Small workshops and training labs want help with machine tending, packing and assembly on a bench where people also work. They need a six-axis collaborative robot arm, sold from a catalogue, that two people can lift into place and that stays safe to stand beside when the power fails. No cable may hang outside where a person or a workpiece can catch it. Coolant mist, dust and splashes are normal.

The customer's control cabinet exists. It gives a 48 V DC power rail limited to 20 A, a separate 48 V, 1 A supply from its stop circuit, and a CANopen bus.

The maker is a machine builder with lathes and mills. It has no die-casting tooling, and its fitters assemble each arm by hand with ordinary tools.

| Need | Target or limit |
|---|---|
| Payload | 10 kg, centre of gravity up to 100 mm ahead of the tool face |
| Working radius, shoulder axis to tool axis | 1333 mm |
| Travel, every axis | at least ±145° |
| Speed | at least 90°/s, wrist axes 140°/s |
| Repeatability | ±0.1 mm |
| Mass | 42 kg at most |
| Power in ordinary work | 500 W |
| Bench | four M8 threads on a 120 mm square; foot and connector within a 210 mm square centred on them |
| Tool face | ISO 9409-1-63-4-M6 |
| Tool lead | eight-pin M8: 24 V at 2 A, two digital inputs, two digital outputs, two analogue inputs |
| Protection | IP64 |
| Power failure | holds the payload in any pose; a joint can be freed with drive power off |
| Contact with people | within ISO/TS 15066 |
| Volume | 200 a year |

# The design

**What full reach asks of six axes**

1. **Worst pose.** The links are 640 mm, 560 mm and a 133 mm wrist offset, together 1333 mm. The tool face stands 108 mm along the last axis. With the payload 100 mm ahead of it, the wrist's lever is √(133² + 208²) = 247 mm. The payload then hangs 1447 mm from the shoulder and makes 98.1 N × 1.447 m = 142 N m. The arm's own weight brings this to an estimated 298 N m, to be confirmed by weighing.

| Axis | Static need, N m | Rated: motor × ratio × 0.7 | Peak | Brake × ratio |
|---|---|---|---|---|
| 1 | acceleration only | 336 | 400 | 384 |
| 2 | 298 | 336 | 400 | 600 |
| 3 | 129 | 160 | 250 | 384 |
| 4 | 27 | 29 | 70 | 80 |
| 5 | 21 | 29 | 70 | 80 |
| 6 | acceleration only | 29 | 70 | 80 |

2. **Three sizes of joint module.** Two large, one medium and three small modules cover the table. One size throughout would put shoulder weight in the wrist. Even at the elbow alone, a large gear, bearing and motor weigh 1.45 kg more than the medium set and add 9 N m at the shoulder, which has 38 N m to spare.

3. **An elbow that folds past the arm.** The forearm runs 143 mm beside the upper arm's centre line. The tubes' radii are 58 and 44 mm, so 41 mm stays free between them. A forearm in the same plane would strike the upper arm. The wrist axes needn't meet in one point, so one T-shaped housing serves all three.

**Torque without backlash**

4. **Strain wave gears.** ±0.1 mm at 1333 mm is 75 µrad. A planetary gear with 3 arcminutes of backlash would give 1.2 mm. The ratio is 120 on axes 1 to 3. At 100 the shoulder would have 4 × 100 × 0.7 = 280 N m, under its load. The wrist uses 100. A 14-bit encoder on the motor resolves 0.004 mm at full reach, and a second one on the output tells which turn the motor is in.

5. **Brakes on the motor shafts.** At the output, the shoulder's brake would have to hold 298 N m. Ahead of the gear, a spring-applied 5 N m brake, 72 mm across, is enough. Axis 1 carries no weight and has the elbow's 3.2 N m brake, which fits the same seat and stops it with 384 N m. With the shoulder's brake, a hard stop with the upper arm upright would put 600 N m on the medium seam at the top of that arm. Friction there carries 421 N m at most, and 600 − 421 = 179 N m would be left to the seam's pin: 3.4 kN at a radius of 52 mm, or 274 MPa of shear, too much for unhardened steel.

6. **One crossed roller bearing per output.** It takes the tilting moment in 13 mm of length, or 10 mm in the wrist. The elbow's is worked hard: when axis 1 gives its peak torque with the upper arm upright, the tilting moment alone can load it with 2 × 400 N m / 64.3 mm = 12.4 kN, against 20.9 kN.

7. **Output screws that work by friction.** Eight M10 screws at 25 kN on a 50 mm circle carry 8 × 25 kN × 0.15 × 25 mm = 750 N m, above the brake's 600. M8 and M5 screws do the same in the smaller sizes.

**Links that stay stiff and light**

8. **Drawn tubes.** The upper arm is Ø116 × 5 and the forearm Ø88 × 5, both 6061-T6. In the worst pose the payload's weight, without the arm's own, bends them so far that its centre sinks by 0.30 and 0.15 mm. With Ø88 for both, the upper arm alone would give 0.72 mm. Cast links would need long patterns and machining at both ends. Turned ends, and the cast elbow, are bonded 30 mm into the bores. Pins align them.

**Seams a fitter can reach**

9. **Radial screws under a rubber ring.** Bolts along the axis would need outside flanges, or a driver inside a closed arm. So each spigot sits in a socket and is held by radial M4 screws: 24, 18 or 8 by size, 140 in all. At 3 kN each, a large seam's friction carries 24 × 3 kN × 0.15 × 65 mm = 702 N m, less what closing the spigot's play uses up. A Ø4 pin clocks each seam and shares the torque.

**Leads through turning joints**

10. **Hollow shafts.** Power pair and bus lead run through every joint's centre, so no cable hangs outside between the base's connector and the tool's. Rubber grips at both ends keep the twist off the plugs. In the wrist, 175° over 124 mm is about 1400° a metre, so the leads are finely stranded and count as wearing parts; a life test must set when they are changed. The bus lead's third core carries the stop circuit's supply to brakes and logic. The brakes can therefore be opened with the power rail off.

11. **A drive board under each cap.** This keeps motor and encoder leads short. On axes 1 to 3 an aluminium bridge takes the power stage's heat into the housing. Contact is to be sensed from motor current, without torque sensors.

**How each family is made**

- **Housings:** A356-T6, sand cast. Milled from solid, a housing would lose most of its block, and the narrow room around the motor's turret would need long, thin cutters. The barrel's wall is 5 mm, inside corners are R2.5 and the core's draft 1°. The seats of gear, stator and rear bearing are all bored from the output end, which keeps them in line.
- **Elbow:** A356-T6, sand cast, since its hollow bend can't be bored.
- **Caps:** moulded PC-ABS, 2.5 mm walls, 1° draft, screw wells along the draw.
- **Gear rings:** turned 6061-T6; output hubs and flanges 7075-T6; clamp rings S355; shafts 42CrMo4, ground.
- **Base:** 6061-T6, milled. **Tool flange:** 6061-T6, turned and milled.
- **Seam rings:** moulded NBR, 1% undersize so that they grip.
- **Bought:** gear sets, frameless motors, brakes, encoders, bearings, seals, connectors, leads, screws and pins.

**Assembly and service**

1. Bond the stator into the housing. Guide in the rotor spindle on a mandrel, so that the magnets keep off the stator.
2. Build bearing and gear as a cartridge, with shims picked to the measured bearing rings. Tighten its long screws while the motor turns slowly, which centres the motor's front bearing on the gear.
3. Add output flange, brake, encoders and board. Set the lead grips in the middle of the travel.
4. Bond the tubes to their ends.
5. Join the modules. Plug the leads at base, elbow and tool flange while these seams are still open, and feed the others up to their boards. Drive the radial screws and draw the rings over them.
6. Plug the leads at the boards and close the caps. For service, a board lifts off once its cap, plugs, upper pillars and lead grip are out.

**Check against the brief**

- Payload: to be tested. On estimated weights and a gear efficiency of 0.7 the motors hold it, but the margins are thin: 298 of 336 N m at the shoulder, 27 of 29 at axis 4. If weighing or the measured efficiency uses them up, these motors must grow.
- Radius: met, 1333 mm.
- Travel: met at the joints, ±175° and ±164° at the elbow. A bench top under the arm stops the shoulder at about 97°, where the elbow housing touches it, so on a bench ±145° is missed there. It needs a narrow pedestal, which the buyer must be asked about. There are no hard stops, so a joint freed by hand can overtwist its leads: before release it needs stops, or a board that closes the brake in time. The controller must keep the tool off the forearm and, with the elbow folded, the wrist off the shoulder.
- Speed: the motors are ordered for 100, 130 and 160°/s, one axis at a time; to be tested at full load. Lifting at full reach takes 298 N m × 1.75 rad/s / 0.7 = 745 W, or 15.5 A, before motor losses. At the 400 N m peak it would be 20.8 A, so the controller must slow such moves, and combined ones, to stay under 20 A.
- Repeatability: to be tested.
- Mass: met, 37 kg calculated against 42, or 18.5 kg for each of two people.
- 500 W in ordinary work: to be tested.
- Cabinet: the stop supply has to give 0.8 A at most, of its 1 A. CANopen on the bus pair is to be tested.
- Bench: met. The bolt square is 120 mm. Measured along the square's sides, the foot reaches 74 mm and the connector 92 mm from the centre, of 105 allowed.
- Tool face: met, with four M6 threads and a Ø6 pin hole on a 63 mm circle, a Ø80 spigot and a Ø40 recess. Tool lead: wired as asked; 2 A output to be tested warm.
- IP64: to be tested. Coolant can crack stressed PC-ABS, so the caps need a soak test screwed down, or another plastic.
- Power failure: brakes hold at least twice the static load, on estimated weights. Release with drive power off is to be tested.
- ISO/TS 15066: missed. At full reach, 100°/s moves the payload at 1.447 m × 1.75 rad/s = 2.5 m/s. Its 10 kg alone would strike a chest (40 kg, 25 N/mm) with 2.5 m/s × √(8 kg × 25,000 N/m) = 1.1 kN, against 280 N allowed. Gear friction blurs what motor current can sense. A clamped chest may bear only 140 N, yet at any speed axis 1 can press with 400 N m / 1.447 m = 276 N. Before release controller and drive boards need safety-rated limits on speed and contact force for work beside people, which the model doesn't have. Still to be worked out are how contact is sensed surely enough, what then cuts the torque, and which values the measured contact forces allow. The limits cost cycle time, and full speed then needs a fence or scanner.
- 200 a year: the processes suit it; fitting time is still to be costed, and 140 seam screws are slow.

Two more weak spots remain. A brake stop can load every gear beyond its rated torque: 600 N m on axis 2 and 384 on axis 1 against 382 in the large size, 384 against 178 in the medium and 80 against 52 in the small. The drives' peaks of 400, 250 and 70 N m exceed it too. How often both may occur must be agreed with the supplier. The medium seam at the top of the upper arm has 421 N m of friction at most, less what closing the spigot's play uses up. With that arm upright, axis 1 puts 384 N m on it in a brake stop and 400 N m at the drive's peak. The elbow's own seam takes 384 N m too when axis 3 brakes. The play's share must be worked out, and a twist test must confirm that friction and pin bear these loads; otherwise both seams need a second pin.

design.py (build123d, millimetres) builds the pieces and their assembly, and ends with product, the parts list, where each made piece names the folder of its shop programs. Its other words: bodies: what moves as one, the first standing still; joins: how the copies of a body hold; joints: a tree, each at 0 in the pose drawn; couples: gears, screws, belts and cables; cables: drawn only; order: each copy with the way it comes from, and how far; show: about six seconds of the product at work; stands: false if it is held, hung or bolted down; mounted: what a wall, door or bench holds; yearly: how many are made in a year; spec: the ratings, loads, sizes and flows of such a product; drives: what moves each axis; tools: tool points with their payload; unit: two parts of one bought reducer or screw. Part 1 of 3:

FILE: design.py
import functools
import math
from dataclasses import dataclass, replace

from build123d import *


# ---------------------------------------------------------------- links and pose
UPPER_ARM = 640  # axis 2 to axis 3
FOREARM = 560  # axis 3 to axis 4
ELBOW_DROP = 69  # the elbow adapter's face to the forearm's centre line
ELBOW_REACH = 70  # axis 3 to the root of the forearm tube
POSE = (-10, 19, 87, -100, 95, 67)
TRAVEL = (175, 175, 164, 175, 175, 175)  # each way from the upright pose
SPEED = (100, 100, 130, 160, 160, 160)  # degrees a second
PAYLOAD = 10

# ---------------------------------------------------------------- seams: a spigot in a socket, radial screws under a rubber ring
SEAM_GAP = 1  # from a socket's face to the housing that turns on it
NECK = 10  # length of the seat of a seam ring
RING_SEAT, RING_WALL = 2, 3  # the seat lies so far under the barrel
SEAM_CLEAR, SEAM_SQUEEZE = 0.2, 0.3  # the ring ends so far before the next face, and its greased lip is drawn so far into it
RING_STRETCH = 0.01  # the rubber rings are moulded and drawn this share under their seats, lip and all
RING_LIP = 0.3  # width of the lip's tip and of each flank
SOCKET_DEPTH = 10.5
SOCKET_LEDGE = 2.5
SEAM_SCREW_AT = 5  # from the socket's face
SEAM_SCREW = (4, 12)  # countersunk
SEAM_SINK = 0.25  # head below the neck
SEAM_PIN, SEAM_PIN_SUNK = (4, 10), 5.5  # a radial pin in each spigot clocks the seam and shares its torque
SEAM_NOTCH = (SEAM_PIN[0] + 0.02, 7.5)  # for that pin, in the socket's wall: width, depth
SLIDE_RING = 0.8  # keeps the rubber out of the gap
SPIGOT_PLAY = 0.05  # spigots and pilots are this much under their bores
BOND = 0.05  # play of a bonded seat
TIGHT = 0.01  # interference of a ball bearing on its ground journal
SLIP = 0.03  # play of the rings that slide, or are held by retaining compound
EDGE = 0.4  # lead-in chamfer of turned edges
BREAK, BREAK_R = 0.3, 0.5  # cut edges that a hand meets: their chamfer, not drawn where it is milled, and the radius of upright ones

# ---------------------------------------------------------------- housings and caps
WALL, CAST_FILLET = 5, 2.5
CORE_DRAFT = 1  # of the turret and the barrel under it, whose plug is drawn from the core box toward the output
PORT_STEP = 1  # a port's radius is this much under its barrel's
RIM_SLANT = 26
GASKET, GASKET_SQUEEZED, GASKET_WIDTH = 3, 2, 4  # closed-cell foam, self-adhesive on the housing: about 100 N on a cap
CAP_WALL = 2.5
CAP_DRAFT = 1
CAP_BEAD = 3  # height of the bead along a cap's rim
CAP_CHAMFER = 45  # of the facet on a cap's long side
CAP_EDGE = 5
CAP_WELL = 6.2
CAP_BOSS, CAP_FLOOR, CAP_ROOT = 9.4, 2.5, 0.8
CAP_SOCKET = (7, 6.6, 3)  # each boss slips over its pillar: mouth, floor, depth
PILLAR_ANGLES = (60, 180, 300)
NOTCH = 16  # width of the harness's way through the web
LEAD_ANGLE, LEAD_INSET = 20, 3.5  # the motor's leads; on axes 1 to 3 they leave straight back, so far inside the stator's rim

# ---------------------------------------------------------------- the stack inside a joint, from its output face
LIP = 1  # stop of a lip seal
OUTPUT_SEAL_W, SHAFT_SEAL_W, TUBE_SEAL_W = 5, 4, 3
SEAL_OVER, SEAL_UNDER = 0.2, 0.4  # a lip seal is so much over its bore and under its shaft
BEARING_Z = 7  # front of the crossed roller bearing
PILOT = 2  # the output flange enters that bearing so far
SHIM, SHIM_PLAY = 0.3, 0.4  # each of its rings has a shim, picked from 0.3 to 0.42 in steps of 0.02 to suit the measured width, which may be 0.12 under
RING_SQUEEZE = 0.02  # ring and shim stand so much proud of their seat; the screws then draw up on solid faces
GEAR_PLAY = 0.02  # at the ground faces that centre the gear: circular spline, flexspline's bore, front bearing
GEAR_FLOAT = 0.06  # the motor shield floats so much in the gear's seat, until the turning wave generator has centred it and it is clamped
CARTRIDGE_PLAY = 0.01  # the least play, H7 on h7, at the two pilots that centre the output bearing on the circular spline, through the spacer
HOUSING_PLAY = 0.1  # the bearing housing keeps clear of the gear's seat
SPACER_PILOT, SPLINE_PILOT = 2.5, 4  # the spacer enters the bearing housing's rim so far, and the circular spline the spacer
SPACER_UNDER, SPACER_LIP = 2, 4  # the spacer's diameter is so much under the gear's; width of its lip on the outer ring
GROOVE = {1: (1.3, 0.75), 1.5: (2, 1.15)}  # for an O-ring's cord: width, depth
CARTRIDGE_ANGLES = (0, 120, 240)  # three M3 screws hold bearing housing, spacer and circular spline together as a cartridge
GUIDE_ANGLE, GUIDE_PLAY = 180, 0.2  # a pin in the housing clocks shield and cartridge
SHOULDER = 3
FLANGE_BACK = -SEAM_GAP - SOCKET_DEPTH
FLANGE_ROOT = 2  # the radius at the root of the output flange's journal
LINER = 0.5  # wall of the sleeve that keeps the leads off the metal, and how far it stands out of the tube
TUBE_LEAD_IN = 1.5  # length of the taper at each end of the cable tube
GEAR_SCREWS, HUB_SCREWS, WAVE_SCREWS = 12, 8, 4
HUB_ANGLES = tuple(k * 360 / HUB_SCREWS for k in range(HUB_SCREWS))  # these screws draw flange, hub and flexspline against the clamp ring; friction carries the torque
DOWEL_ANGLES, DOWEL_PLAY = (22.5, 202.5), 0.3  # two dowels clock the four, and keep the clamp ring in place until its screws are in
HUB_SKIN, HUB_SLOT = 1, 4  # a hole that would leave less than this under the bearing's bore is opened by a slot
WAVE_FLOOR = 4  # the wave generator's floor, on the shaft's end
WAVE_STOP = 0.25  # its hub ends so far before the front bearing, more than the three lengths scatter, and stops the shaft if the gear thrusts it back
SHIELD_RECESS, SHIELD_LENGTH = 1.5, 14
BALL_W, TUBE_BEARING_W = 7, 4
WAVE_WASHER, WAVE_FREE, WAVE_PRESS = 2, 3, 0.2  # its working height, its free height, and how far its crests are drawn into their seat
WINDING_GAP, REAR_WALL = 1.4, 11
KEY_W, KEY_L, KEY_DEPTH, KEY_Z = 3, 10, 1.8, 7  # DIN 6885 A
BRAKE_HUB_Z = 1
BRAKE_PILOT = 1.5  # the brake's back plate is centred in a recess so deep
BRAKE_ANGLES = (0, 120, 240)
BRAKE_SLEEVE = 5
BRAKE_PLATE, BRAKE_DISC, BRAKE_ARMATURE, BRAKE_GAP = 2, 3, 2.5, 0.1  # released, the disc floats with this gap on each side
BRAKE_TEETH, BRAKE_TOOTH = 8, 4
PLATE = 4
PLATE_EAR = 9
MOTOR_TRACK, OUTPUT_TRACK = (3.5, 6.5), (9.5, 12.5)  # the encoder rings' rims, above the brake and ten reading gaps apart
READER_GAP, READER_DEPTH, READER_LENGTH, READER_PITCH, READER_FOOT = 0.3, 7, 16, 11, 2.5
READER_ANGLES = (90, 270)  # their gaps are set with a feeler, in the play of their screws
PILLAR, TOP_PILLAR, PILLAR_AF, PILLAR_STUD = 11, 6, 5.5, 6
BOARD = 2  # stiff enough to be plugged between its pillars
BRAKE_LEAD_ANGLE = 225
BOARD_NOTCH = (6, 4)  # for the leads of brake and encoders: width, depth
BRIDGE_W, BRIDGE_Y, BRIDGE_SHELF, BRIDGE_SLOT = 28, (21.5, 37.5, 46.5), 4.5, 9  # the heat bridge of axes 1 to 3; y of its shelf's edge and of its legs' two sides
BRIDGE_SCREW, BRIDGE_SEAT, BRIDGE_THREAD = 25, 19, 7
PAD, PAD_SQUEEZED, PAD_L = 1.5, 1.2, 11  # the gap pad between that bridge and the board's power stage

# ---------------------------------------------------------------- what holds the leads
GRIP, GRIP_OVER = 4, 0.6  # a split rubber plug at each end of a cable tube takes the twist off the connectors: thickness, and size over its hole
GRIP_TIGHT, GRIP_SLIT = 0.3, 0.4  # its holes are so much under the leads, which are laid in through a slit
LEAD_APART = 0.2
LEAD_SPACER, SPACER_TIGHT = 8, 2  # foam discs keep the leads from swinging in the arm's tubes

# ---------------------------------------------------------------- base
BASE_SQUARE, BASE_D, BASE_H = 148, 143, 56
BASE_PAD, BASE_PAD_BLEND = 50, 6.5
BASE_FLOOR = 6
BOLT_SQUARE, BOLT_M = 120, 8
BOLT_L = 30
LUG_R, LUG_H, LUG_BLEND, LUG_FILLET = 11, 18, 20, 8
LUG_SUNK = 0.1  # the lugs' blends end just inside the body
SPOT_FACE, BOLT_WASHER = 17, (8.4, 16, 1.6)
BASE_DOWEL, BASE_DOWEL_AT, BASE_DOWEL_DEPTH = 6, 68, 10
INLET_M, INLET_PITCH, INLET_STUB, INLET_Z = 20, 1.5, 13, 24  # thread of the arm cable's connector, at the back

# ---------------------------------------------------------------- tubes
UPPER_TUBE_D, FORE_TUBE_D = 116, 88
TUBE_WALL = 5
TUBE_LAP, TUBE_BOND = 30, 0.5  # the ends are bonded into the bore as it is drawn, with a gap-filling epoxy; its faces and two pins align them
COLLAR_RIM, COLLAR_LENGTH = 3, 16  # the flared collar, from the shoulder's port
COLLAR_COVE = 12
END_LENGTH = 8  # the plain ends, from their ports; a hairline stays where they are bonded
END_RIM = 2  # of the end at the elbow, from its port
TUBE_PIN, TUBE_PIN_L = 2, 10  # a round dowel locates each end, and a diamond pin opposite clocks it
DIAMOND_LAND, DIAMOND_FLANK, DIAMOND_PLAY = 0.5, 30, 0.03  # its head bears on two lands, and lets the holes' distance stray by 0.06 each way
DIAMOND_SHANK = TUBE_PIN + 0.02  # ground to s6, so that it is tight in every H7 hole and its lands stay as they are set
TRIM_W, TRIM_WALL = 5, 2
ELBOW_WALL = 5

# ---------------------------------------------------------------- tool flange; its face is ISO 9409-1-63-4-M6
TOOL_D, TOOL_LENGTH = 86, 41
TOOL_PILOT, TOOL_BOSS, TOOL_BEVEL = 80, 6, 2
TOOL_RECESS, TOOL_PCD, TOOL_PIN, TOOL_THREAD = (40, 12), 63, 6, 9
SCALLOP_D, SCALLOP_ANGLE, SCALLOP_R = 55, 60, 5.5
TOOL_ROOM, TOOL_WELL = (68, 25.5), (48, 27)  # diameter and depth as turned, above and below the board
TOOL_LAND, TOOL_LAND_R = 6.5, 3.5  # the ledge between them is milled away, but for three lands under the board's screws: width, radius at the wall
TOOL_BOARD_D, TOOL_BOARD_PCD, TOOL_BOARD_ANGLES, TOOL_BOARD_THREAD = 66, 56, (90, 180, 270), 5.5
TOOL_BOARD_TURN = 60  # away from the connector, so that the wires have slack
TOOL_PORT_M, TOOL_PORT_Z, TOOL_PORT_SEAT, TOOL_PORT_FLAT = 8, 21, 42.4, 12
TOOL_STUB, TOOL_NOSE = 9, 12  # the connector, each way from its seat
TOOL_NUT, TOOL_COLLAR, TOOL_CAP = 3, (9.5, 6), (11, 4)  # its hexagon's height; diameter and end of its collar; diameter and depth of its cap

# ---------------------------------------------------------------- standard screws: pitch, tap drill, clearance hole, socket head, key
PITCH = {2: 0.4, 2.5: 0.45, 3: 0.5, 4: 0.7, 5: 0.8, 6: 1, 8: 1.25, 10: 1.5}
TAP_DRILL = {2: 1.6, 2.5: 2.05, 3: 2.5, 4: 3.3, 5: 4.2, 6: 5, 8: 6.8, 10: 8.5}
CLEAR = {2: 2.4, 2.5: 2.7, 3: 3.4, 4: 4.5, 5: 5.5, 6: 6.6, 8: 9, 10: 11}
CLOSE = {5: 5.3, 8: 8.4, 10: 10.5}  # the fine series of clearance holes
HEAD = {2: 3.8, 2.5: 4.5, 3: 5.5, 4: 7, 5: 8.5, 6: 10, 8: 13, 10: 16}
HEX_KEY = {2: 1.5, 2.5: 2, 3: 2.5, 4: 3, 5: 4, 6: 5, 8: 6, 10: 8}
COUNTERBORE = {3: 6}
REAM_STOCK, REAM_SHORT = 0.2, 0.5
SUNK_HEAD = 2.24  # times the thread, ISO 10642


@dataclass(eq=False)
class Size:
    """One size of joint. Its axis is z, from the output face toward the cap; its port looks along +x."""

    name: str
    d: float  # barrel
    length: float  # with the cap
    port_z: float
    port_x: float
    blend: float  # between port and barrel
    rim_z: float  # the slanted rim, at the axis
    crown: tuple  # the rim of the cap's facet: shift toward the port, radius
    socket: float
    seam_screws: int
    gear: int  # frame size of the strain wave set
    ratio: int  # with its circular spline held
    gear_d: float
    gear_w: float
    gear_pcd: float
    cup_length: float
    boss: tuple  # of the flexspline: diameter, bore, bolt circle, thickness
    m: float  # thread of the gear's long screws
    hub_m: float  # thread of the output's screws
    screws: tuple  # lengths: through the gear, through the output, through the brake, through the cartridge
    head_room: tuple  # in the output flange: diameter, depth; a counterbore for each screw, or one recess round them all
    clamp: tuple  # the clamp ring: outside, bore, thickness
    dowel: tuple  # diameter, length, circle
    guide: tuple  # pin: diameter, length, depth in the housing
    o_ring: tuple  # at the circular spline: bore, which is that of its pilot too, and cord
    roller: tuple  # crossed roller bearing: bore, outside, width, rollers' circle, roller
    output_seal: tuple  # shaft, outside
    shield_rim: float
    motor: tuple  # outside, stack, stator bore, rotor bore, end winding, slots
    ball: tuple  # shaft bearings: bore, outside
    shaft_seal: float
    shaft_bore: float
    wave_screw: tuple
    wave_washer: tuple  # behind the shaft's rear bearing: sheet, waves
    tube: tuple  # cable tube: outside, bore, outside of its bearing, outside of its seal
    brake: tuple  # outside, length, bolt circle, end of the hub
    track: float  # encoder rings
    pillar_r: float
    board_d: float
    board_edge: float  # the flat toward the port, where the heavy sockets stand

    def __post_init__(self):
        self.r = self.d / 2
        self.neck = self.d - 2 * RING_SEAT
        self.chamber = self.socket - 2 * SOCKET_LEDGE
        self.teeth_d = self.gear * 2.54
        self.gear_room = round(1.035 * self.teeth_d)
        self.spacer_d = self.gear_d - SPACER_UNDER
        self.spacer_z = BEARING_Z + self.roller[2] + SHIM - RING_SQUEEZE
        self.cup_z = BEARING_Z + self.roller[2] + SHOULDER
        self.clamp_z = self.cup_z + self.boss[3]
        self.spline_z = self.cup_z + self.cup_length
        self.shield_z = self.spline_z + self.gear_w
        self.seat_z = self.shield_z + self.shield_rim
        self.web_z = self.seat_z + 3 * self.m + 1
        self.stack_z = self.shield_z + SHIELD_LENGTH + 1
        self.stack_end = self.stack_z + self.motor[1]
        self.wall_z = self.stack_end + self.motor[4] + WINDING_GAP
        self.brake_z = self.wall_z + REAR_WALL
        self.turret_z = self.brake_z + BRAKE_PILOT
        self.plate_z = self.brake_z + self.brake[1]
        self.board_z = self.plate_z + PLATE + PILLAR
        self.boss_z = self.board_z + BOARD + TOP_PILLAR
        self.turret = self.motor[0] + 2 * WALL
        self.winding_room = self.motor[0] - 2.4
        self.winding_z = self.wall_z - WINDING_GAP
        self.lead_bore = self.tube[0] + 1  # in flange and board: it takes a grip, and without it lets the plugs pass
        self.journal = self.ball[0] + TIGHT
        self.wave_hub = self.ball[0] + 2  # the shaft's seal runs on it
        self.tail = self.ball[0] - 2  # the shaft under brake and encoder
        self.rebate_z = self.m + 0.2
        self.flange_seat = FLANGE_BACK + self.head_room[1]
        self.recessed = self.head_room[0] > self.boss[2]
        self.slotted = self.roller[0] - self.boss[2] - CLOSE[self.hub_m] < 2 * HUB_SKIN
        self.grip_z = self.flange_seat if self.recessed else FLANGE_BACK
        self.gear_thread = self.rebate_z + self.screws[0] - self.seat_z + 2 * PITCH[self.m]
        self.brake_thread = self.screws[2] - PLATE - self.brake[1] + 2 * PITCH[3]
        self.dowel_z = self.clamp_z + self.clamp[2] / 2 - self.dowel[1]  # m6 in H7, a transition fit: captive between the blind holes of clamp ring and flange
        self.dowel_holes = BEARING_Z + PILOT - self.dowel_z + DOWEL_PLAY, self.clamp[2] / 2 + DOWEL_PLAY
        self.rim = Plane((0, 0, self.rim_z), x_dir=(cos(RIM_SLANT), 0, sin(RIM_SLANT)), z_dir=(-sin(RIM_SLANT), 0, cos(RIM_SLANT)))
        self.port = Pos(self.port_x, 0, self.port_z) * Rot(0, 90, 0)


def sin(degrees):
    return math.sin(math.radians(degrees))


def cos(degrees):
    return math.cos(math.radians(degrees))


def tan(degrees):
    return math.tan(math.radians(degrees))


LARGE = Size(
    "Large", d=146, length=176, port_z=81, port_x=89, blend=5.5, rim_z=130, crown=(22, 71),
    socket=130, seam_screws=24, gear=40, ratio=120, gear_d=135, gear_w=17, gear_pcd=120, cup_length=28.6, boss=(64, 32, 50, 8.5), m=6,
    hub_m=10, screws=(80, 50, 30, 50), head_room=(17, 7), clamp=(70, 30, 12), dowel=(5, 35, 54),
    guide=(4, 24, 8), o_ring=(108, 1.5), roller=(70, 100, 13, 84.2, 4.9), output_seal=(76, 90), shield_rim=6.4, motor=(100, 25, 75, 51, 6, 24), ball=(30, 42), shaft_seal=38, shaft_bore=19,
    wave_screw=(3, 10), wave_washer=(0.45, 4), tube=(17, 14, 23, 21), brake=(72, 17, 64, 13), track=40, pillar_r=42, board_d=94, board_edge=38,
)
MEDIUM = Size(
    "Medium", d=120, length=159, port_z=73, port_x=78, blend=7.5, rim_z=118, crown=(11, 52),
    socket=104, seam_screws=18, gear=32, ratio=120, gear_d=110, gear_w=14, gear_pcd=100, cup_length=23.8, boss=(52, 26, 40, 7), m=5,
    hub_m=8, screws=(70, 45, 30, 50), head_room=(14, 5), clamp=(56, 24, 10), dowel=(4, 32, 42),
    guide=(4, 24, 8), o_ring=(88, 1.5), roller=(50, 80, 13, 64.3, 4.9), output_seal=(56, 70), shield_rim=5.2, motor=(85, 18, 63, 51, 5.5, 18), ball=(30, 42), shaft_seal=38, shaft_bore=19,
    wave_screw=(3, 10), wave_washer=(0.45, 4), tube=(17, 14, 23, 21), brake=(72, 17, 64, 13), track=40, pillar_r=42, board_d=94, board_edge=38,
)
SMALL = Size(
    "Small", d=88, length=140, port_z=66, port_x=66, blend=11, rim_z=102, crown=None,
    socket=73, seam_screws=8, gear=20, ratio=100, gear_d=70, gear_w=7.5, gear_pcd=62, cup_length=21.3, boss=(32, 16, 24, 4.5), m=3,
    hub_m=5, screws=(55, 40, 25, 45), head_room=(34, 6), clamp=(34, 14, 8), dowel=(2.5, 24, 25.5),
    guide=(3, 16, 6), o_ring=(55, 1), roller=(30, 55, 10, 42.1, 3.8), output_seal=(35, 47), shield_rim=3.7, motor=(50, 14, 35, 26, 4, 18), ball=(20, 32), shaft_seal=28, shaft_bore=12,
    wave_screw=(2, 8), wave_washer=(0.4, 3), tube=(10, 8, 15, 14), brake=(54, 15, 47, 13), track=28, pillar_r=32, board_d=76, board_edge=27,
)
UPPER_TUBE_L = UPPER_ARM - LARGE.port_x - COLLAR_LENGTH - MEDIUM.port_x - END_LENGTH
FORE_TUBE_L = FOREARM - ELBOW_REACH - SMALL.port_x - END_LENGTH

UP = (Align.CENTER, Align.CENTER, Align.MIN)
DOWN = (Align.CENTER, Align.CENTER, Align.MAX)
FLIP = Rot(180, 0, 0)


# ================================================================ features that many pieces share
def polar(r, angle, z=0):
    return (r * cos(angle), r * sin(angle), z)


def spread(count, start=0.5):
    """Even angles, the first so many steps from +x."""
    return [(k + start) * 360 / count for k in range(count)]


def circle_of(d, angles, z=0):
    return [Pos(polar(d / 2, a, z)) for a in angles]


def steps(z, runs, bore=False, edge=EDGE):
    """One side of a turned section, as (diameter, z), from runs of (diameter, end). Its outer corners get lead-ins."""
    way, points = (1 if bore else -1), []
    for k, (d, end) in enumerate(runs):
        rises = [way * (runs[i][0] - d) if 0 <= i < len(runs) else math.inf for i in (k - 1, k + 1)]
        first, last = (min(edge, rise / 4) if rise > 0.5 else 0 for rise in rises)
        points += [(d + 2 * way * first, z), (d, z + first)] if first else [(d, z)]
        points += [(d, end - last), (d + 2 * way * last, end)] if last else [(d, end)]
        z = end
    return points


def section(outside, inside=None):
    """Half a turned section in the XZ plane; without an inside it reaches the axis. A third number is the radius of a cove that ends at that corner."""
    inside = inside or [(0, outside[0][1]), (0, outside[-1][1])]
    corners = list(dict.fromkeys((d / 2, z, *cove) for d, z, *cove in outside + inside[::-1]))
    with BuildSketch(Plane.XZ) as half:
        with BuildLine():
            for start, end in zip(corners, corners[1:] + corners[:1]):
                if end[2:]:
                    RadiusArc(start[:2], end[:2], end[2])
                else:
                    Line(start[:2], end)
        make_face()
    return half.sketch


@functools.cache
def turned(*points):
    """A solid of (diameter, z) corners about z."""
    with BuildPart() as solid:
        revolve(section(list(points)), Axis.Z)
    return solid.part


def rod(d, low, high):
    return turned((d, low), (d, high))


def drill_depth(m, thread):
    return thread + 2 * PITCH[m]


def tapped(m, thread):
    """A blind tapped hole down from z = 0, with the drill's point under it."""
    drill, deep = TAP_DRILL[m], drill_depth(m, thread)
    return turned((0, -deep - drill / 2 / tan(70)), (drill, -deep), (drill, -thread), (m, -thread), (m, 0))


def reamed(d, depth):
    """A blind dowel hole down from z = 0, with its pilot hole under it."""
    drill, deep = d - REAM_STOCK, depth + REAM_SHORT
    return turned((0, -deep - drill / 2 / tan(70)), (drill, -deep), (drill, -depth), (d, -depth), (d, 0))


def seam_places(j, r):
    """The radial screws of a seam, at radius r in the socket's coordinates; each z points outward."""
    return [Rot(0, 0, a) * Pos(r, 0, -SEAM_SCREW_AT) * Rot(0, 90, 0) for a in spread(j.seam_screws)]


def seam_pin_place(j):
    """The mouth of the pin's hole in a spigot, in the socket's coordinates; z points outward."""
    return Pos(j.socket / 2, 0, -SEAM_SCREW_AT) * Rot(0, 90, 0)


@functools.cache
def socket_cut(j):
    """What a socket takes from a piece whose face is z = 0: the ring's seat, the bore, the pin's notch and the countersunk holes."""
    m, head = SEAM_SCREW[0], SUNK_HEAD * SEAM_SCREW[0]
    with BuildPart() as cut:
        revolve(section([(j.d + 2, -NECK), (j.d + 2, 0)], [(j.neck, -NECK), (j.neck, 0)]), Axis.Z)
        add(turned((j.socket, -SOCKET_DEPTH), (j.socket, -EDGE), (j.socket + 2 * EDGE, 0)))
        Box(j.r, *SEAM_NOTCH, align=(Align.MIN, Align.CENTER, Align.MAX))
        with Locations(*seam_places(j, j.neck / 2 - SEAM_SINK)):
            add(turned((CLEAR[m], -8), (CLEAR[m], (CLEAR[m] - head) / 2), (head + 2, 1)))
    return cut.part


def spigot_thread(j):
    """Depth of a spigot's radial threads."""
    return SEAM_SCREW[1] + SEAM_SINK - (j.neck - j.socket) / 2 + 2 * PITCH[SEAM_SCREW[0]]


# ================================================================ housings and caps
@functools.cache
def housing_skin(j):
    """Barrel and port with their blend, long at all three ends."""
    with BuildPart() as skin:
        with Locations((0, 0, -10)):
            Cylinder(j.r, j.length + 10, align=UP, rotation=(0, 0, 180))
        with Locations(j.port * Pos(0, 0, 10)):
            Cylinder(j.r - PORT_STEP, j.port_x + 10, align=DOWN)
        fillet([e for e in skin.edges() if e.geom_type not in (GeomType.LINE, GeomType.CIRCLE)], j.blend)
    return skin.part


@functools.cache
def housing_room(j, stock=0):
    """The cast room behind the web and in the port, round the turret that holds the motor."""
    barrel, root, top, taper = j.d - 0.5, j.web_z + CAST_FILLET, j.turret_z + stock, 2 * tan(CORE_DRAFT)
    with BuildPart() as kept:
        add(turned((barrel + taper * j.web_z, 0), (barrel, j.web_z), (j.turret + 2 * CAST_FILLET, j.web_z), (j.turret, root, CAST_FILLET), (j.turret - taper * (top - root), top)))
    with BuildPart() as room:
        add(rod(j.d - 2 * WALL, j.web_z, j.length + 25))
        fillet(room.edges().group_by(Axis.Z)[0], CAST_FILLET)
        with Locations(j.port):
            add(rod(j.chamber, -j.port_x, 30))
        add(kept.part, mode=Mode.SUBTRACT)
        if j.port_z < j.web_z:  # the harness climbs through the web, from the port to the board
            with Locations((j.turret / 2 + 1, 0, j.seat_z + 3.5)):
                Box(j.r - WALL - j.turret / 2 + 6, NOTCH * j.d / LARGE.d, j.web_z - j.seat_z, align=(Align.MIN, Align.CENTER, Align.MIN))
    return room.part


def housing_bores(j):
    """Seats of gear, stator and rear bearing, all from the output end."""
    runs = [(j.gear_d, j.seat_z), (j.motor[0] + BOND, j.stack_end), (j.winding_room, j.wall_z), (j.ball[1] + SLIP, j.wall_z + BALL_W + WAVE_WASHER), (j.ball[1] - 6, j.brake_z)]
    return [*steps(0, runs, bore=True)[:-2], runs[-1]]


def lead_hole(j):
    """The way of the motor's leads: mouth (z points outward), diameter, depth.
    On axes 1 to 3 they go ahead of the stator, through the rear wall. The wrist's thin ones leave sideways, by a hole that is drilled through the open port."""
    if j is SMALL:
        return Rot(0, 0, LEAD_ANGLE) * Pos(j.turret / 2, 0, j.winding_z - 1) * Rot(0, 90, 0), 8, (j.turret - j.winding_room) / 2 + 1.5
    return Pos(polar(j.motor[0] / 2 - LEAD_INSET, LEAD_ANGLE, j.turret_z)), 10, j.turret_z - j.wall_z + 0.5


def guide_place(j):
    """The mouth of the guide pin's hole; z points toward the output."""
    return Pos(polar(j.gear_pcd / 2, GUIDE_ANGLE, j.seat_z)) * FLIP


def bridge_screws(z):
    return [Pos(side * (BRIDGE_W + BRIDGE_SLOT) / 4, sum(BRIDGE_Y[1:]) / 2, z) for side in (-1, 1)]


def make_housing(j):
    mouth, lead_d, lead_depth = lead_hole(j)
    with BuildPart() as housing:
        add(housing_skin(j))
        split(bisect_by=Plane.XY, keep=Keep.TOP)
        split(bisect_by=Plane(j.port), keep=Keep.BOTTOM)
        split(bisect_by=j.rim, keep=Keep.BOTTOM)
        add(rod(j.turret + 2, j.seat_z, j.turret_z))
        add(housing_room(j), mode=Mode.SUBTRACT)
        revolve(section(housing_bores(j)), Axis.Z, mode=Mode.SUBTRACT)
        add(rod(j.brake[0] + SPIGOT_PLAY, j.brake_z, j.turret_z), mode=Mode.SUBTRACT)
        with Locations(j.port):
            add(socket_cut(j), mode=Mode.SUBTRACT)
        with Locations(*[p * FLIP for p in circle_of(j.gear_pcd, spread(GEAR_SCREWS), j.seat_z)]):
            add(tapped(j.m, j.gear_thread), mode=Mode.SUBTRACT)
        with Locations(*circle_of(j.brake[2], BRAKE_ANGLES, j.brake_z)):
            add(tapped(3, j.brake_thread) if j is SMALL else rod(3, -REAR_WALL, 0), mode=Mode.SUBTRACT)
        with Locations(guide_place(j)):
            add(reamed(j.guide[0], j.guide[2]), mode=Mode.SUBTRACT)
        if j is not SMALL:
            with Locations(*bridge_screws(j.turret_z)):
                add(tapped(3, BRIDGE_THREAD), mode=Mode.SUBTRACT)
        with Locations(mouth):
            add(turned((0, -lead_depth - lead_d / 2 / tan(59)), (lead_d, -lead_depth), (lead_d, 0.5)), mode=Mode.SUBTRACT)
    return housing.part


def cap_seat(j):
    return j.rim.offset(GASKET_SQUEEZED)


def cap_taper(j, grow, top):
    """The cap's drafted barrel up to top, wider by grow."""
    low = j.rim_z - j.r * tan(RIM_SLANT) - 2
    return turned((j.d + 1 + 2 * grow, low), (j.d + 1 + 2 * grow - 2 * (top - low) * tan(CAP_DRAFT), top))


def cap_dome(j, inset):
    """The cap's body, or with inset its room: a drafted barrel, a flat top with a round edge, and a facet on the long side. In the room the facet's corners are round too."""
    top = j.length - inset
    with BuildPart() as dome:
        add(cap_taper(j, -inset, top))
        if not inset:
            fillet(dome.edges().group_by(Axis.Z)[-1], CAP_EDGE)
        if j.crown:
            shift, r = j.crown[0], j.crown[1] - inset * tan(45 - CAP_CHAMFER / 2)
            with Locations((shift, 0, top)):
                add(turned((2 * (r + top * tan(CAP_CHAMFER)), -top), (2 * (r - tan(CAP_CHAMFER)), 1)), mode=Mode.INTERSECT)
        if inset:
            fillet([edge for edge in dome.edges() if edge.bounding_box().min.Z > j.rim_z], CAP_EDGE - inset)
    return dome.part


@functools.cache
def cap_outside(j):
    """The cap as a solid, with the wells of its screws."""
    well = j.length - j.boss_z - CAP_FLOOR + 1
    with BuildPart() as bead:
        add(cap_taper(j, 0.7, j.length))
        split(bisect_by=cap_seat(j).offset(CAP_BEAD), keep=Keep.BOTTOM)
    with BuildPart() as cap:
        add(cap_dome(j, 0))
        add(bead.part)
        split(bisect_by=cap_seat(j), keep=Keep.TOP)
        with Locations(*circle_of(2 * j.pillar_r, PILLAR_ANGLES, j.boss_z + CAP_FLOOR)):
            add(turned((CAP_WELL, 0), (CAP_WELL + 2 * well * tan(1), well)), mode=Mode.SUBTRACT)
    return cap.part


@functools.cache
def cap_room(j):
    """The hollow of the cap round its three bosses, with the pillars' sockets and the screws' holes."""
    high, (mouth, floor, deep) = j.length - j.boss_z, CAP_SOCKET
    with BuildPart() as room:
        add(cap_dome(j, CAP_WALL))
        with Locations(*circle_of(2 * j.pillar_r, PILLAR_ANGLES, j.boss_z)):
            add(turned((CAP_BOSS, -deep), (CAP_BOSS + 2 * (deep + high) * tan(1), high)), mode=Mode.SUBTRACT)
        fillet([edge for edge in room.edges(Select.NEW) if edge.bounding_box().min.Z > j.boss_z - deep + 0.1], CAP_ROOT)
        with Locations(*circle_of(2 * j.pillar_r, PILLAR_ANGLES, j.boss_z)):
            add(turned((mouth, -deep), (floor, 0), (CLEAR[3] + 0.1, 0), (CLEAR[3], CAP_FLOOR)))
    return room.part


def make_cap(j):
    with BuildPart() as cap:
        add(cap_outside(j))
        add(cap_room(j), mode=Mode.SUBTRACT)
    return cap.part


def make_gasket(j):
    with BuildPart() as gasket:
        with BuildSketch():
            Ellipse(j.r / cos(RIM_SLANT), j.r)
            Ellipse((j.r - GASKET_WIDTH) / cos(RIM_SLANT), j.r - GASKET_WIDTH, mode=Mode.SUBTRACT)
        extrude(amount=GASKET)
    return gasket.part


def moulded(seat):
    """The bore of a rubber ring before it is stretched on this seat."""
    return round(seat * (1 - RING_STRETCH), 1)


def band(bore, wall, low, high, lip=()):
    """A rubber ring as moulded, with rounded outer edges; lip: the corners of what stands out over its seat's end, from the inside out."""
    with BuildPart() as ring:
        revolve(section([(bore + 2 * wall, low), (bore + 2 * wall, high)], [(bore, low), (bore, 0 if lip else high), *lip]), Axis.Z)
        fillet(ring.edges().filter_by(GeomType.CIRCLE).group_by(SortBy.RADIUS)[-1], 0.6)
    return ring.part


def make_seam_ring(j):
    """Stretched on, the whole section moves outward, and the lip's tip still runs 0.7 or more inside the barrel's edge."""
    face, tip = SEAM_GAP - SEAM_CLEAR, SEAM_GAP + SEAM_SQUEEZE
    lip = [(j.neck, 0)] + [(j.neck + 2 * k * RING_LIP, z) for k, z in enumerate((face, tip, tip, face))]
    return band(moulded(j.neck), RING_WALL, -NECK, face, lip)


def make_trim_ring():
    return band(moulded(FORE_TUBE_D), TRIM_WALL, -TRIM_W / 2, TRIM_W / 2)


def make_slide_ring(j):
    with BuildPart() as ring:
        with BuildSketch():
            Circle(j.neck / 2 - 0.3)
            Circle(j.socket / 2 + 0.25, mode=Mode.SUBTRACT)
        extrude(amount=SLIDE_RING)
    return ring.part


# ================================================================ the joint's made pieces
INNER_SEAT_Z = BEARING_Z - SHIM + RING_SQUEEZE  # the output flange's shoulder


def output_flange_profile(j):
    """The web keeps the spigot's whole thickness, and the journal rises from it with a cove."""
    journal, end = j.output_seal[0], BEARING_Z + PILOT
    outside = steps(FLANGE_BACK, [(j.socket - SPIGOT_PLAY, -SEAM_GAP), (journal, INNER_SEAT_Z), (j.roller[0], end)])
    root = outside.index((journal, -SEAM_GAP))
    outside[root : root + 1] = [(journal + 2 * FLANGE_ROOT, -SEAM_GAP), (journal, FLANGE_ROOT - SEAM_GAP, FLANGE_ROOT)]
    return outside, steps(FLANGE_BACK, [(j.head_room[0], j.flange_seat)] * j.recessed + [(j.lead_bore, end)], bore=True)


def hub_slots(j, low, high):
    """They open the screws' holes to the rim of a pilot."""
    with BuildPart() as slots:
        with BuildSketch(Plane.XY.offset(low)):
            with PolarLocations(j.boss[2] / 2, HUB_SCREWS):
                Rectangle(j.hub_m, HUB_SLOT, align=(Align.MIN, Align.CENTER))
        extrude(amount=high - low)
    return slots.part


def make_output_flange(j):
    hole, end = CLOSE[j.hub_m], BEARING_Z + PILOT
    with BuildPart() as flange:
        revolve(section(*output_flange_profile(j)), Axis.Z)
        with Locations(*circle_of(j.dowel[2], DOWEL_ANGLES, end)):
            add(reamed(j.dowel[0], j.dowel_holes[0]), mode=Mode.SUBTRACT)
        with Locations(*circle_of(j.boss[2], HUB_ANGLES)):
            add(rod(hole, j.flange_seat, end), mode=Mode.SUBTRACT)
            if not j.recessed:
                add(rod(j.head_room[0], FLANGE_BACK, j.flange_seat), mode=Mode.SUBTRACT)
        if j.slotted:
            add(hub_slots(j, INNER_SEAT_Z, end), mode=Mode.SUBTRACT)
        with Locations(Pos(0, 0, -SEAM_GAP) * seam_pin_place(j)):
            add(reamed(SEAM_PIN[0], SEAM_PIN_SUNK), mode=Mode.SUBTRACT)
        with Locations(*[Pos(0, 0, -SEAM_GAP) * p for p in seam_places(j, j.socket / 2)]):
            add(tapped(SEAM_SCREW[0], spigot_thread(j)), mode=Mode.SUBTRACT)
    return flange.part


def output_hub_profile(j):
    z, end = BEARING_Z + PILOT, j.cup_z + SHOULDER
    outside = steps(z, [(j.roller[0], BEARING_Z + j.roller[2]), (j.output_seal[0], j.cup_z), (j.boss[1] - GEAR_PLAY, end)])
    return outside, steps(z, [(j.tube[1], z + PILOT), (j.tube[0] + 2 * BOND, end)], bore=True)


def make_output_hub(j):
    """It lies solid between output flange and flexspline; their screws and dowels pass through it."""
    with BuildPart() as hub:
        revolve(section(*output_hub_profile(j)), Axis.Z)
        with Locations(*circle_of(j.boss[2], HUB_ANGLES)):
            Hole(CLOSE[j.hub_m] / 2, depth=j.length)
        with Locations(*circle_of(j.dowel[2], DOWEL_ANGLES)):
            Hole(j.dowel[0] / 2, depth=j.length)
        if j.slotted:
            add(hub_slots(j, BEARING_Z + PILOT, BEARING_Z + j.roller[2]), mode=Mode.SUBTRACT)
    return hub.part


def clamp_ring_profile(j):
    outside, bore, thickness = j.clamp
    return steps(0, [(outside, thickness)]), steps(0, [(bore, thickness)], bore=True)


def make_clamp_ring(j):
    """The nut of the output's eight screws, inside the flexspline."""
    with BuildPart() as ring:
        revolve(section(*clamp_ring_profile(j)), Axis.Z)
        with Locations(*circle_of(j.boss[2], HUB_ANGLES)):
            Hole(j.hub_m / 2, depth=j.length)
        with Locations(*[p * FLIP for p in circle_of(j.dowel[2], DOWEL_ANGLES)]):
            add(reamed(j.dowel[0], j.dowel_holes[1]), mode=Mode.SUBTRACT)
    return ring.part


def shim(outside, bore):
    with BuildPart() as ring:
        with BuildSketch():
            Circle(outside / 2)
            Circle(bore / 2, mode=Mode.SUBTRACT)
        extrude(amount=SHIM)
    return ring.part


def make_outer_shim(j):
    return shim(j.roller[1] - SHIM_PLAY, j.roller[1] - 2 * SPACER_LIP)


def make_inner_shim(j):
    return shim(j.output_seal[0] - 2 * EDGE, j.roller[0] + SHIM_PLAY)


def rebated(j, z, runs, bore, face):
    """Bores from z, the last of which ends at this face in a rebate for an O-ring."""
    width, depth = GROOVE[j.o_ring[1]]
    rebate = (bore + 2 * width, face)
    return [*steps(z, [*runs, (bore, face - depth), rebate], bore=True)[:-2], rebate]


def bearing_housing_profile(j):
    """An O-ring lies round the roller bearing, at the mouth of its seat. Seat and rim are turned in one chucking."""
    end = j.spacer_z + SPACER_PILOT
    outside = steps(0, [(j.gear_pcd - HEAD[j.m] - 1, j.rebate_z), (j.gear_d - HOUSING_PLAY, end)])
    seats = rebated(j, 0, [(j.output_seal[0] + 3, LIP), (j.output_seal[1], BEARING_Z)], j.roller[1], j.spacer_z)
    return outside, [*seats, (j.spacer_d, j.spacer_z), (j.spacer_d, end)]


def gear_spacer_profile(j):
    """Its lip, braced at 45 degrees, presses the outer ring's shim. Its outside and the circular spline's seat are turned in one chucking."""
    lip, brace = j.roller[1] - 2 * SPACER_LIP, j.cup_z - SHOULDER / 2
    room = brace + (j.gear_room - lip) / 2
    seats = rebated(j, room, [(j.gear_room, j.spline_z - SPLINE_PILOT - 0.5)], j.o_ring[0], j.spline_z)
    return steps(j.spacer_z, [(j.spacer_d - CARTRIDGE_PLAY, j.spline_z)]), [*steps(j.spacer_z, [(lip, brace)], bore=True)[:2], (lip, brace), (j.gear_room, room), *seats[2:]]


def motor_shield_profile(j):
    z, end = j.shield_z + SHIELD_RECESS, j.shield_z + SHIELD_LENGTH
    outside = steps(j.shield_z, [(j.gear_d - GEAR_FLOAT, j.seat_z), (j.ball[1] + 4, end)])
    return outside, steps(j.shield_z, [(j.gear_room, z), (j.wave_hub + 2, z + LIP), (j.shaft_seal, end - BALL_W), (j.ball[1] + GEAR_PLAY, end)], bore=True)


def ring_holes(j, cartridge=None, guide=False):
    """Diameter and angles of the holes on a gear ring's bolt circle: for the long screws, the cartridge's screws and the guide pin."""
    holes = [(CLEAR[j.m], spread(GEAR_SCREWS)), (cartridge, CARTRIDGE_ANGLES), (guide and j.guide[0] + GUIDE_PLAY, [GUIDE_ANGLE])]
    return [(d, angles) for d, angles in holes if d]


def gear_ring(j, profile, holes, groove_z=None):
    """A turned ring with its holes, and an O-ring's groove in the face at groove_z."""
    middle, (width, depth) = sum(j.o_ring), GROOVE[j.o_ring[1]]
    with BuildPart() as ring:
        revolve(section(*profile), Axis.Z)
        for d, angles in holes:
            with Locations(*circle_of(j.gear_pcd, angles)):
                Hole(d / 2, depth=j.length)
        if groove_z:
            with BuildSketch(Plane.XY.offset(groove_z)):
                Circle((middle + width) / 2)
                Circle((middle - width) / 2, mode=Mode.SUBTRACT)
            extrude(amount=depth, both=True, mode=Mode.SUBTRACT)
    return ring.part


def make_bearing_housing(j):
    return gear_ring(j, bearing_housing_profile(j), ring_holes(j, CLEAR[3]))


def make_gear_spacer(j):
    return gear_ring(j, gear_spacer_profile(j), ring_holes(j, CLEAR[3]))


def make_motor_shield(j):
    return gear_ring(j, motor_shield_profile(j), ring_holes(j, guide=True), j.shield_z)


def motor_shaft_profile(j):
    z, end, journal, seat = j.spline_z + WAVE_FLOOR, j.plate_z + MOTOR_TRACK[1], j.journal, j.motor[3]
    outside = steps(z, [
        (journal, j.stack_z - 1), (j.ball[0] + 3, j.stack_z), (seat - 0.03, j.stack_end), (seat + 3, j.stack_end + 2),
        (j.ball[0] + 3, j.wall_z), (journal, j.brake_z + BRAKE_HUB_Z), (j.tail - SPIGOT_PLAY / 2, end),
    ])
    runs = [(j.shaft_bore, tube_seal_z(j)), (j.tube[3], end - TUBE_BEARING_W), (j.tube[2] + SLIP, end)]
    return outside, steps(z, runs, bore=True, edge=EDGE / 2)


def tube_seal_z(j):
    return j.plate_z + MOTOR_TRACK[1] - TUBE_BEARING_W - 0.5 - TUBE_SEAL_W


def wave_pcd(j):
    return (j.ball[0] + j.shaft_bore) / 2


def wave_thread(j):
    return j.wave_screw[1] - WAVE_FLOOR + 1


def make_motor_shaft(j):
    with BuildPart() as shaft:
        revolve(section(*motor_shaft_profile(j)), Axis.Z)
        with Locations(*[p * FLIP for p in circle_of(wave_pcd(j), spread(WAVE_SCREWS), j.spline_z + WAVE_FLOOR)]):
            add(tapped(j.wave_screw[0], wave_thread(j)), mode=Mode.SUBTRACT)
        with BuildSketch(Plane(key_place(j))):
            SlotOverall(KEY_L, KEY_W)
        extrude(amount=KEY_W, mode=Mode.SUBTRACT)
    return shaft.part


def key_place(j):
    return Pos(KEY_DEPTH - j.tail / 2, 0, j.brake_z + KEY_Z) * Rot(0, -90, 0)


def cable_tube_span(j):
    return BEARING_Z + 2 * PILOT, j.plate_z + OUTPUT_TRACK[1] - LINER


def make_cable_tube(j):
    (low, high), d = cable_tube_span(j), j.tube[0] - SLIP
    outside = [(d - 2 * EDGE, low), (d, low + TUBE_LEAD_IN), (d, high - TUBE_LEAD_IN), (d - 2 * EDGE, high)]
    with BuildPart() as tube:
        revolve(section(outside, [(j.tube[1], low), (j.tube[1], high)]), Axis.Z)
    return tube.part


def lead_side(leads, k):
    """Plus, minus and bus lie side by side; lead k is so far from the middle."""
    return (1 - k) * (leads[0] + LEAD_APART)


def make_lead_grip(j):
    leads = CENTRE_LEADS[j]
    with BuildPart() as grip:
        with BuildSketch():
            Circle((j.lead_bore + GRIP_OVER) / 2)
            with Locations((0, lead_side(leads, 0))):
                Rectangle(GRIP_SLIT, j.lead_bore, align=(Align.CENTER, Align.MAX), mode=Mode.SUBTRACT)
            for k, d in enumerate(leads):
                with Locations((0, lead_side(leads, k))):
                    Circle((d - GRIP_TIGHT) / 2, mode=Mode.SUBTRACT)
        extrude(amount=GRIP)
    return grip.part


def make_lead_spacer(tube_d, leads):
    with BuildPart() as spacer:
        with BuildSketch():
            Circle((tube_d - 2 * TUBE_WALL + SPACER_TIGHT) / 2)
            Circle(lead_side(leads, 0) + max(leads) / 2, mode=Mode.SUBTRACT)
        extrude(amount=LEAD_SPACER)
    return spacer.part


BRIDGE_H = LARGE.board_z - LARGE.turret_z - PAD_SQUEEZED

def make_heat_bridge():
    """It stands on the turret's face at z = 0 and reaches over the motor's reader, whose lead climbs between its legs."""
    edge, inner, outer = BRIDGE_Y
    under = BRIDGE_H - BRIDGE_SHELF
    with BuildPart() as bridge:
        with BuildSketch(Plane.YZ):
            Polygon((inner, 0), (outer, 0), (outer, BRIDGE_H), (edge, BRIDGE_H), (edge, under), (inner, under), align=None)
        extrude(amount=BRIDGE_W / 2, both=True)
        with BuildSketch():
            SlotCenterPoint((0, outer), (0, inner), BRIDGE_SLOT)
        extrude(amount=BRIDGE_H, mode=Mode.SUBTRACT)
        with Locations(*bridge_screws(BRIDGE_H)):
            CounterBoreHole(CLEAR[3] / 2, COUNTERBORE[3] / 2, BRIDGE_H - BRIDGE_SEAT)
    return bridge.part


def reader_screws(j):
    return [(j.track / 2 + READER_GAP + READER_DEPTH / 2, side * READER_PITCH / 2) for side in (-1, 1)]


def plate_threads(j):
    """Place and thread of the encoder plate's tapped holes: pillars, then readers."""
    readers = [((Rot(0, 0, a) * Pos(x, y)).position, 2) for a in READER_ANGLES for x, y in reader_screws(j)]
    return [(Vector(polar(j.pillar_r, a)), 3) for a in PILLAR_ANGLES] + readers


def encoder_plate_outline(j):
    with BuildSketch() as outline:
        Circle(j.brake[0] / 2 + 1)
        for angle in PILLAR_ANGLES:
            with Locations(Rot(0, 0, angle) * Pos(j.pillar_r - 5, 0)):
                SlotCenterToCenter(10, PLATE_EAR)
        Circle(j.track / 2 + 0.6, mode=Mode.SUBTRACT)
        with Locations(*circle_of(j.brake[2], BRAKE_ANGLES)):
            Circle(CLEAR[3] / 2, mode=Mode.SUBTRACT)
    return outline.sketch


def make_encoder_plate(j):
    with BuildPart() as plate:
        extrude(encoder_plate_outline(j), PLATE)
        for at, m in plate_threads(j):
            with Locations(at):
                Hole(m / 2)
    return plate.part


def drive_board_outline(j):
    with BuildSketch() as outline:
        Circle(j.board_d / 2)
        split(bisect_by=Plane.YZ.offset(j.board_edge), keep=Keep.BOTTOM)
        for angle in (*READER_ANGLES, BRAKE_LEAD_ANGLE):
            with Locations(Rot(0, 0, angle) * Pos(j.board_d / 2, 0)):
                RectangleRounded(2 * BOARD_NOTCH[1], BOARD_NOTCH[0], 1.5, mode=Mode.SUBTRACT)
        Circle(j.lead_bore / 2, mode=Mode.SUBTRACT)
        with Locations(*circle_of(2 * j.pillar_r, PILLAR_ANGLES)):
            Circle(3.2 / 2, mode=Mode.SUBTRACT)
    return outline.sketch


def socket_holes(sockets):
    return [(mouth * Pos(x, y), d) for c, mouth in sockets.values() for x, y, d in c.holes]


def make_drive_board(j):
    with BuildPart() as board:
        extrude(drive_board_outline(j), BOARD)
        for place, d in socket_holes(drive_sockets(j)):
            with Locations(place):
                Hole(d / 2)
    return board.part


# ================================================================ base, tubes, elbow, tool flange
def base_outline():
    """The round body with its four flat pads."""
    r, half, flat = BASE_D / 2, BASE_PAD / 2, BASE_SQUARE / 2
    blend = Vector(math.sqrt((r + BASE_PAD_BLEND) ** 2 - (half + BASE_PAD_BLEND) ** 2), half + BASE_PAD_BLEND)
    foot = blend.normalized() * r
    with BuildLine() as quarter:
        FilletPolyline((blend.X, -half), (flat, -half), (flat, half), (blend.X, half), radius=BREAK_R)
        RadiusArc((blend.X, half), foot, BASE_PAD_BLEND)
        RadiusArc(foot, (foot.Y, foot.X), -r)
        RadiusArc((foot.Y, foot.X), (half, blend.X), BASE_PAD_BLEND)
    return Face(Wire([e.rotate(Axis.Z, a) for a in spread(4, 0) for e in quarter.edges()]))


def lug_outline():
    """One lug about +x, whose flanks sweep into the body."""
    r, bolt = BASE_D / 2 - LUG_SUNK, Vector(BOLT_SQUARE / math.sqrt(2), 0)
    turn = math.degrees(math.acos(((r + LUG_BLEND) ** 2 + bolt.X**2 - (LUG_R + LUG_BLEND) ** 2) / (2 * (r + LUG_BLEND) * bolt.X)))
    root = Vector(polar(r, turn))
    ear = bolt + (Vector(polar(r + LUG_BLEND, turn)) - bolt).normalized() * LUG_R
    with BuildSketch() as lug:
        with BuildLine():
            Polyline((root.X, -root.Y), (r / 2, 0), root)
            RadiusArc(root, ear, -LUG_BLEND)
            ThreePointArc(ear, (bolt.X + LUG_R, 0), (ear.X, -ear.Y))
            RadiusArc((ear.X, -ear.Y), (root.X, -root.Y), -LUG_BLEND)
        make_face()
    return lug.sketch


def base_lug():
    """Its top flares up into the body."""
    r, top = BASE_D / 2 - LUG_SUNK / 2, LUG_H + LUG_FILLET
    with BuildPart() as lug:
        with BuildSketch(Plane.YZ):
            with BuildLine():
                Polyline((r, top), (0, top), (0, 0), (BASE_SQUARE, 0), (BASE_SQUARE, LUG_H), (r + LUG_FILLET, LUG_H))
                RadiusArc((r + LUG_FILLET, LUG_H), (r, top), LUG_FILLET)
            make_face()
        revolve(axis=Axis.Z)
        extrude(lug_outline(), BASE_H, dir=(0, 0, 1), mode=Mode.INTERSECT)
    return lug.part


def base_bolts(z):
    return [Pos(x * BOLT_SQUARE / 2, y * BOLT_SQUARE / 2, z) for x, y in ((1, 1), (-1, 1), (-1, -1), (1, -1))]


BASE_DOWELS = [Pos(0, side * BASE_DOWEL_AT) * FLIP for side in (1, -1)]
INLET = Pos(-BASE_SQUARE / 2, 0, INLET_Z) * Rot(0, -90, 0)


def make_base():
    with BuildPart() as base:
        extrude(base_outline(), BASE_H - NECK, dir=(0, 0, 1))
        with PolarLocations(0, 4, start_angle=45):
            add(base_lug())
        with Locations((0, 0, BASE_H)):
            add(rod(LARGE.neck, -NECK, 0))
            add(socket_cut(LARGE), mode=Mode.SUBTRACT)
        add(rod(LARGE.chamber, BASE_FLOOR, BASE_H), mode=Mode.SUBTRACT)
        with Locations(*base_bolts(0)):
            add(turned((CLEAR[BOLT_M], 0), (CLEAR[BOLT_M], LUG_H), (SPOT_FACE, LUG_H), (SPOT_FACE, BASE_H)), mode=Mode.SUBTRACT)
        with Locations(*BASE_DOWELS):
            add(reamed(BASE_DOWEL, BASE_DOWEL_DEPTH), mode=Mode.SUBTRACT)
        with Locations(INLET):
            add(rod(INLET_M, -20, 0), mode=Mode.SUBTRACT)
    return base.part


def tube_bore(d):
    return d - 2 * TUBE_WALL


def tube_pins(d, z):
    """The round dowel that centres a bonded end and the diamond pin that clocks it, in the middle of the tube's wall."""
    return circle_of(d - TUBE_WALL, (90, 270), z)


def arm_tube(d, length):
    with BuildPart() as tube:
        with BuildSketch():
            Circle(d / 2)
            Circle(tube_bore(d) / 2, mode=Mode.SUBTRACT)
        extrude(amount=length)
        with Locations(*[p * FLIP for p in tube_pins(d, 0)], *tube_pins(d, length)):
            add(reamed(TUBE_PIN, TUBE_PIN_L / 2 + 0.5), mode=Mode.SUBTRACT)
    return tube.part


def make_upper_arm_tube():
    return arm_tube(UPPER_TUBE_D, UPPER_TUBE_L)


def make_forearm_tube():
    return arm_tube(FORE_TUBE_D, FORE_TUBE_L)


def tube_end_profile(j, d, length):
    """A spigot for a port of size j, a collar that runs out to the tube's diameter d, and the lap that is bonded into the tube."""
    z, lap, end = 0.5 - SOCKET_DEPTH, tube_bore(d) - TUBE_BOND, length + TUBE_LAP
    outside = [*steps(z, [(j.socket - SPIGOT_PLAY, 0)])[:2], (j.socket - SPIGOT_PLAY, 0), (j.neck - 1, 0), (j.neck - 1, SEAM_GAP)]
    if j.d - d > 2 * COLLAR_COVE:
        outside += [(j.d - 2 * BREAK, SEAM_GAP), (j.d, SEAM_GAP + BREAK), (j.d, COLLAR_RIM - EDGE), (j.d - 2 * EDGE, COLLAR_RIM), (d + 2 * COLLAR_COVE, COLLAR_RIM), (d, COLLAR_RIM + COLLAR_COVE, COLLAR_COVE)]
    elif j.d > d:  # a narrow rim for the seam ring's lip
        outside += [(j.d, SEAM_GAP), (j.d, END_RIM), (d, END_RIM + (j.d - d) / 2)]
    else:
        outside += [(d, SEAM_GAP)]
    outside += [(d, length), (lap, length), (lap, end - 1), (lap - 1, end)]
    mouth, sleeve = j.socket - 16, tube_bore(d) - 8
    runs = [(mouth, 0 if sleeve < mouth else length - 3), (sleeve, end)]
    return outside, steps(z, runs, bore=True)


SHOULDER_END, ELBOW_END, WRIST_END = (LARGE, UPPER_TUBE_D, COLLAR_LENGTH), (MEDIUM, UPPER_TUBE_D, END_LENGTH), (SMALL, FORE_TUBE_D, END_LENGTH)


def make_tube_end(j, d, length):
    with BuildPart() as end:
        revolve(section(*tube_end_profile(j, d, length)), Axis.Z)
        with Locations(*seam_places(j, j.socket / 2)):
            add(rod(SEAM_SCREW[0], -10, 0), mode=Mode.SUBTRACT)
        with Locations(seam_pin_place(j)):
            add(reamed(SEAM_PIN[0], SEAM_PIN_SUNK), mode=Mode.SUBTRACT)
        with Locations(*tube_pins(d, length)):
            add(reamed(TUBE_PIN, TUBE_PIN_L / 2), mode=Mode.SUBTRACT)
    return end.part


FOREARM_ROOT = Pos(ELBOW_REACH, 0, -ELBOW_DROP) * Rot(0, 90, 0)
ELBOW_BORE = tube_bore(FORE_TUBE_D) - 2 * ELBOW_WALL


@functools.cache
def elbow_bend(hollow=False):
    """The quarter turn from the elbow's neck to the forearm, through circles that swing round its throat."""
    big, small, rings = MEDIUM.r - PORT_STEP, FORE_TUBE_D / 2, []
    for k in range(7):
        t = k * 90 / 6
        throat, back = (Vector(ELBOW_REACH - (ELBOW_REACH - s * big) * cos(t), 0, -NECK - (ELBOW_DROP - s * small - NECK) * sin(t)) for s in (1, -1))
        across = (throat - back).normalized()
        ends = (big - MEDIUM.chamber / 2) * (1 - k / 6) + (small - ELBOW_BORE / 2) * k / 6
        wall = ends - (ends - ELBOW_WALL) * sin(2 * t) ** 2 if hollow else 0
        rings.append(Face(Wire.make_circle((throat - back).length / 2 - wall, Plane((throat + back) / 2, x_dir=across, z_dir=across.cross(Vector(0, 1, 0))))))
    with BuildPart() as bend:
        loft(rings)
    return bend.part


def make_elbow_adapter():
    lap = tube_bore(FORE_TUBE_D) - TUBE_BOND
    with BuildPart() as elbow:
        add(elbow_bend())
        add(rod(MEDIUM.neck, -NECK, 0))
        with Locations(FOREARM_ROOT):
            add(turned((lap, 0), (lap, TUBE_LAP - 0.5), (lap - 1, TUBE_LAP)))
            add(rod(ELBOW_BORE, 0, TUBE_LAP), mode=Mode.SUBTRACT)
        add(elbow_bend(hollow=True), mode=Mode.SUBTRACT)
        add(rod(MEDIUM.chamber, -NECK, 0), mode=Mode.SUBTRACT)
        add(socket_cut(MEDIUM), mode=Mode.SUBTRACT)
        with Locations(*[FOREARM_ROOT * p for p in tube_pins(FORE_TUBE_D, 0)]):
            add(reamed(TUBE_PIN, TUBE_PIN_L / 2), mode=Mode.SUBTRACT)
    return elbow.part


def tool_flange_profile():
    """From the tool face, at the lowest z, to the socket's face at z = 0."""
    z = -TOOL_LENGTH
    outside = steps(z, [(TOOL_PILOT, z + TOOL_BOSS), (TOOL_D, -NECK), (SMALL.neck, 0)])
    outside[3:5] = [(TOOL_D - 2 * TOOL_BEVEL, z + TOOL_BOSS), (TOOL_D, z + TOOL_BOSS + TOOL_BEVEL)]
    recess = [*steps(z, [(TOOL_RECESS[0], z + TOOL_RECESS[1])], bore=True)[:2], (TOOL_RECESS[0], z + TOOL_RECESS[1]), (0, z + TOOL_RECESS[1])]
    room = steps(-TOOL_WELL[1], [(TOOL_WELL[0], -TOOL_ROOM[1]), (TOOL_ROOM[0], -SOCKET_DEPTH), (SMALL.socket, 0)], bore=True)
    return outside, [*recess, (0, -TOOL_WELL[1]), (TOOL_WELL[0], -TOOL_WELL[1]), *room[2:]]


def scallop():
    """One of the three hollows in the pilot, about +x."""
    with BuildSketch() as hollow:
        with BuildLine():
            Polyline((0, 0), polar(TOOL_D, -SCALLOP_ANGLE / 2), polar(TOOL_D, SCALLOP_ANGLE / 2), close=True)
        make_face()
        Circle(SCALLOP_D / 2, mode=Mode.SUBTRACT)
        fillet(hollow.vertices().group_by(Axis.X)[0], SCALLOP_R)
    return hollow.sketch


SCALLOP_ANGLES = (90, 180, 270)
TOOL_BOARD = Pos(0, 0, -TOOL_ROOM[1]) * Rot(0, 0, TOOL_BOARD_TURN)
TOOL_BOARD_SCREWS = [TOOL_BOARD * place for place in circle_of(TOOL_BOARD_PCD, TOOL_BOARD_ANGLES)]
TOOL_PORT = Pos(TOOL_PORT_SEAT, 0, -TOOL_PORT_Z) * Rot(0, 90, 0)


@functools.cache
def tool_floor():
    """The floor under the board, round its three lands, in the board's coordinates."""
    r = TOOL_ROOM[0] / 2 - 0.25
    with BuildSketch() as floor:
        Circle(r)
        for angle in TOOL_BOARD_ANGLES:
            with Locations(Rot(0, 0, angle)):
                SlotCenterPoint((r, 0), (TOOL_BOARD_PCD / 2, 0), TOOL_LAND, mode=Mode.SUBTRACT)
        fillet([v for v in floor.vertices() if math.hypot(v.X, v.Y) > r - 0.01 and abs(v.Y) > 0.01], TOOL_LAND_R)
    return floor.sketch
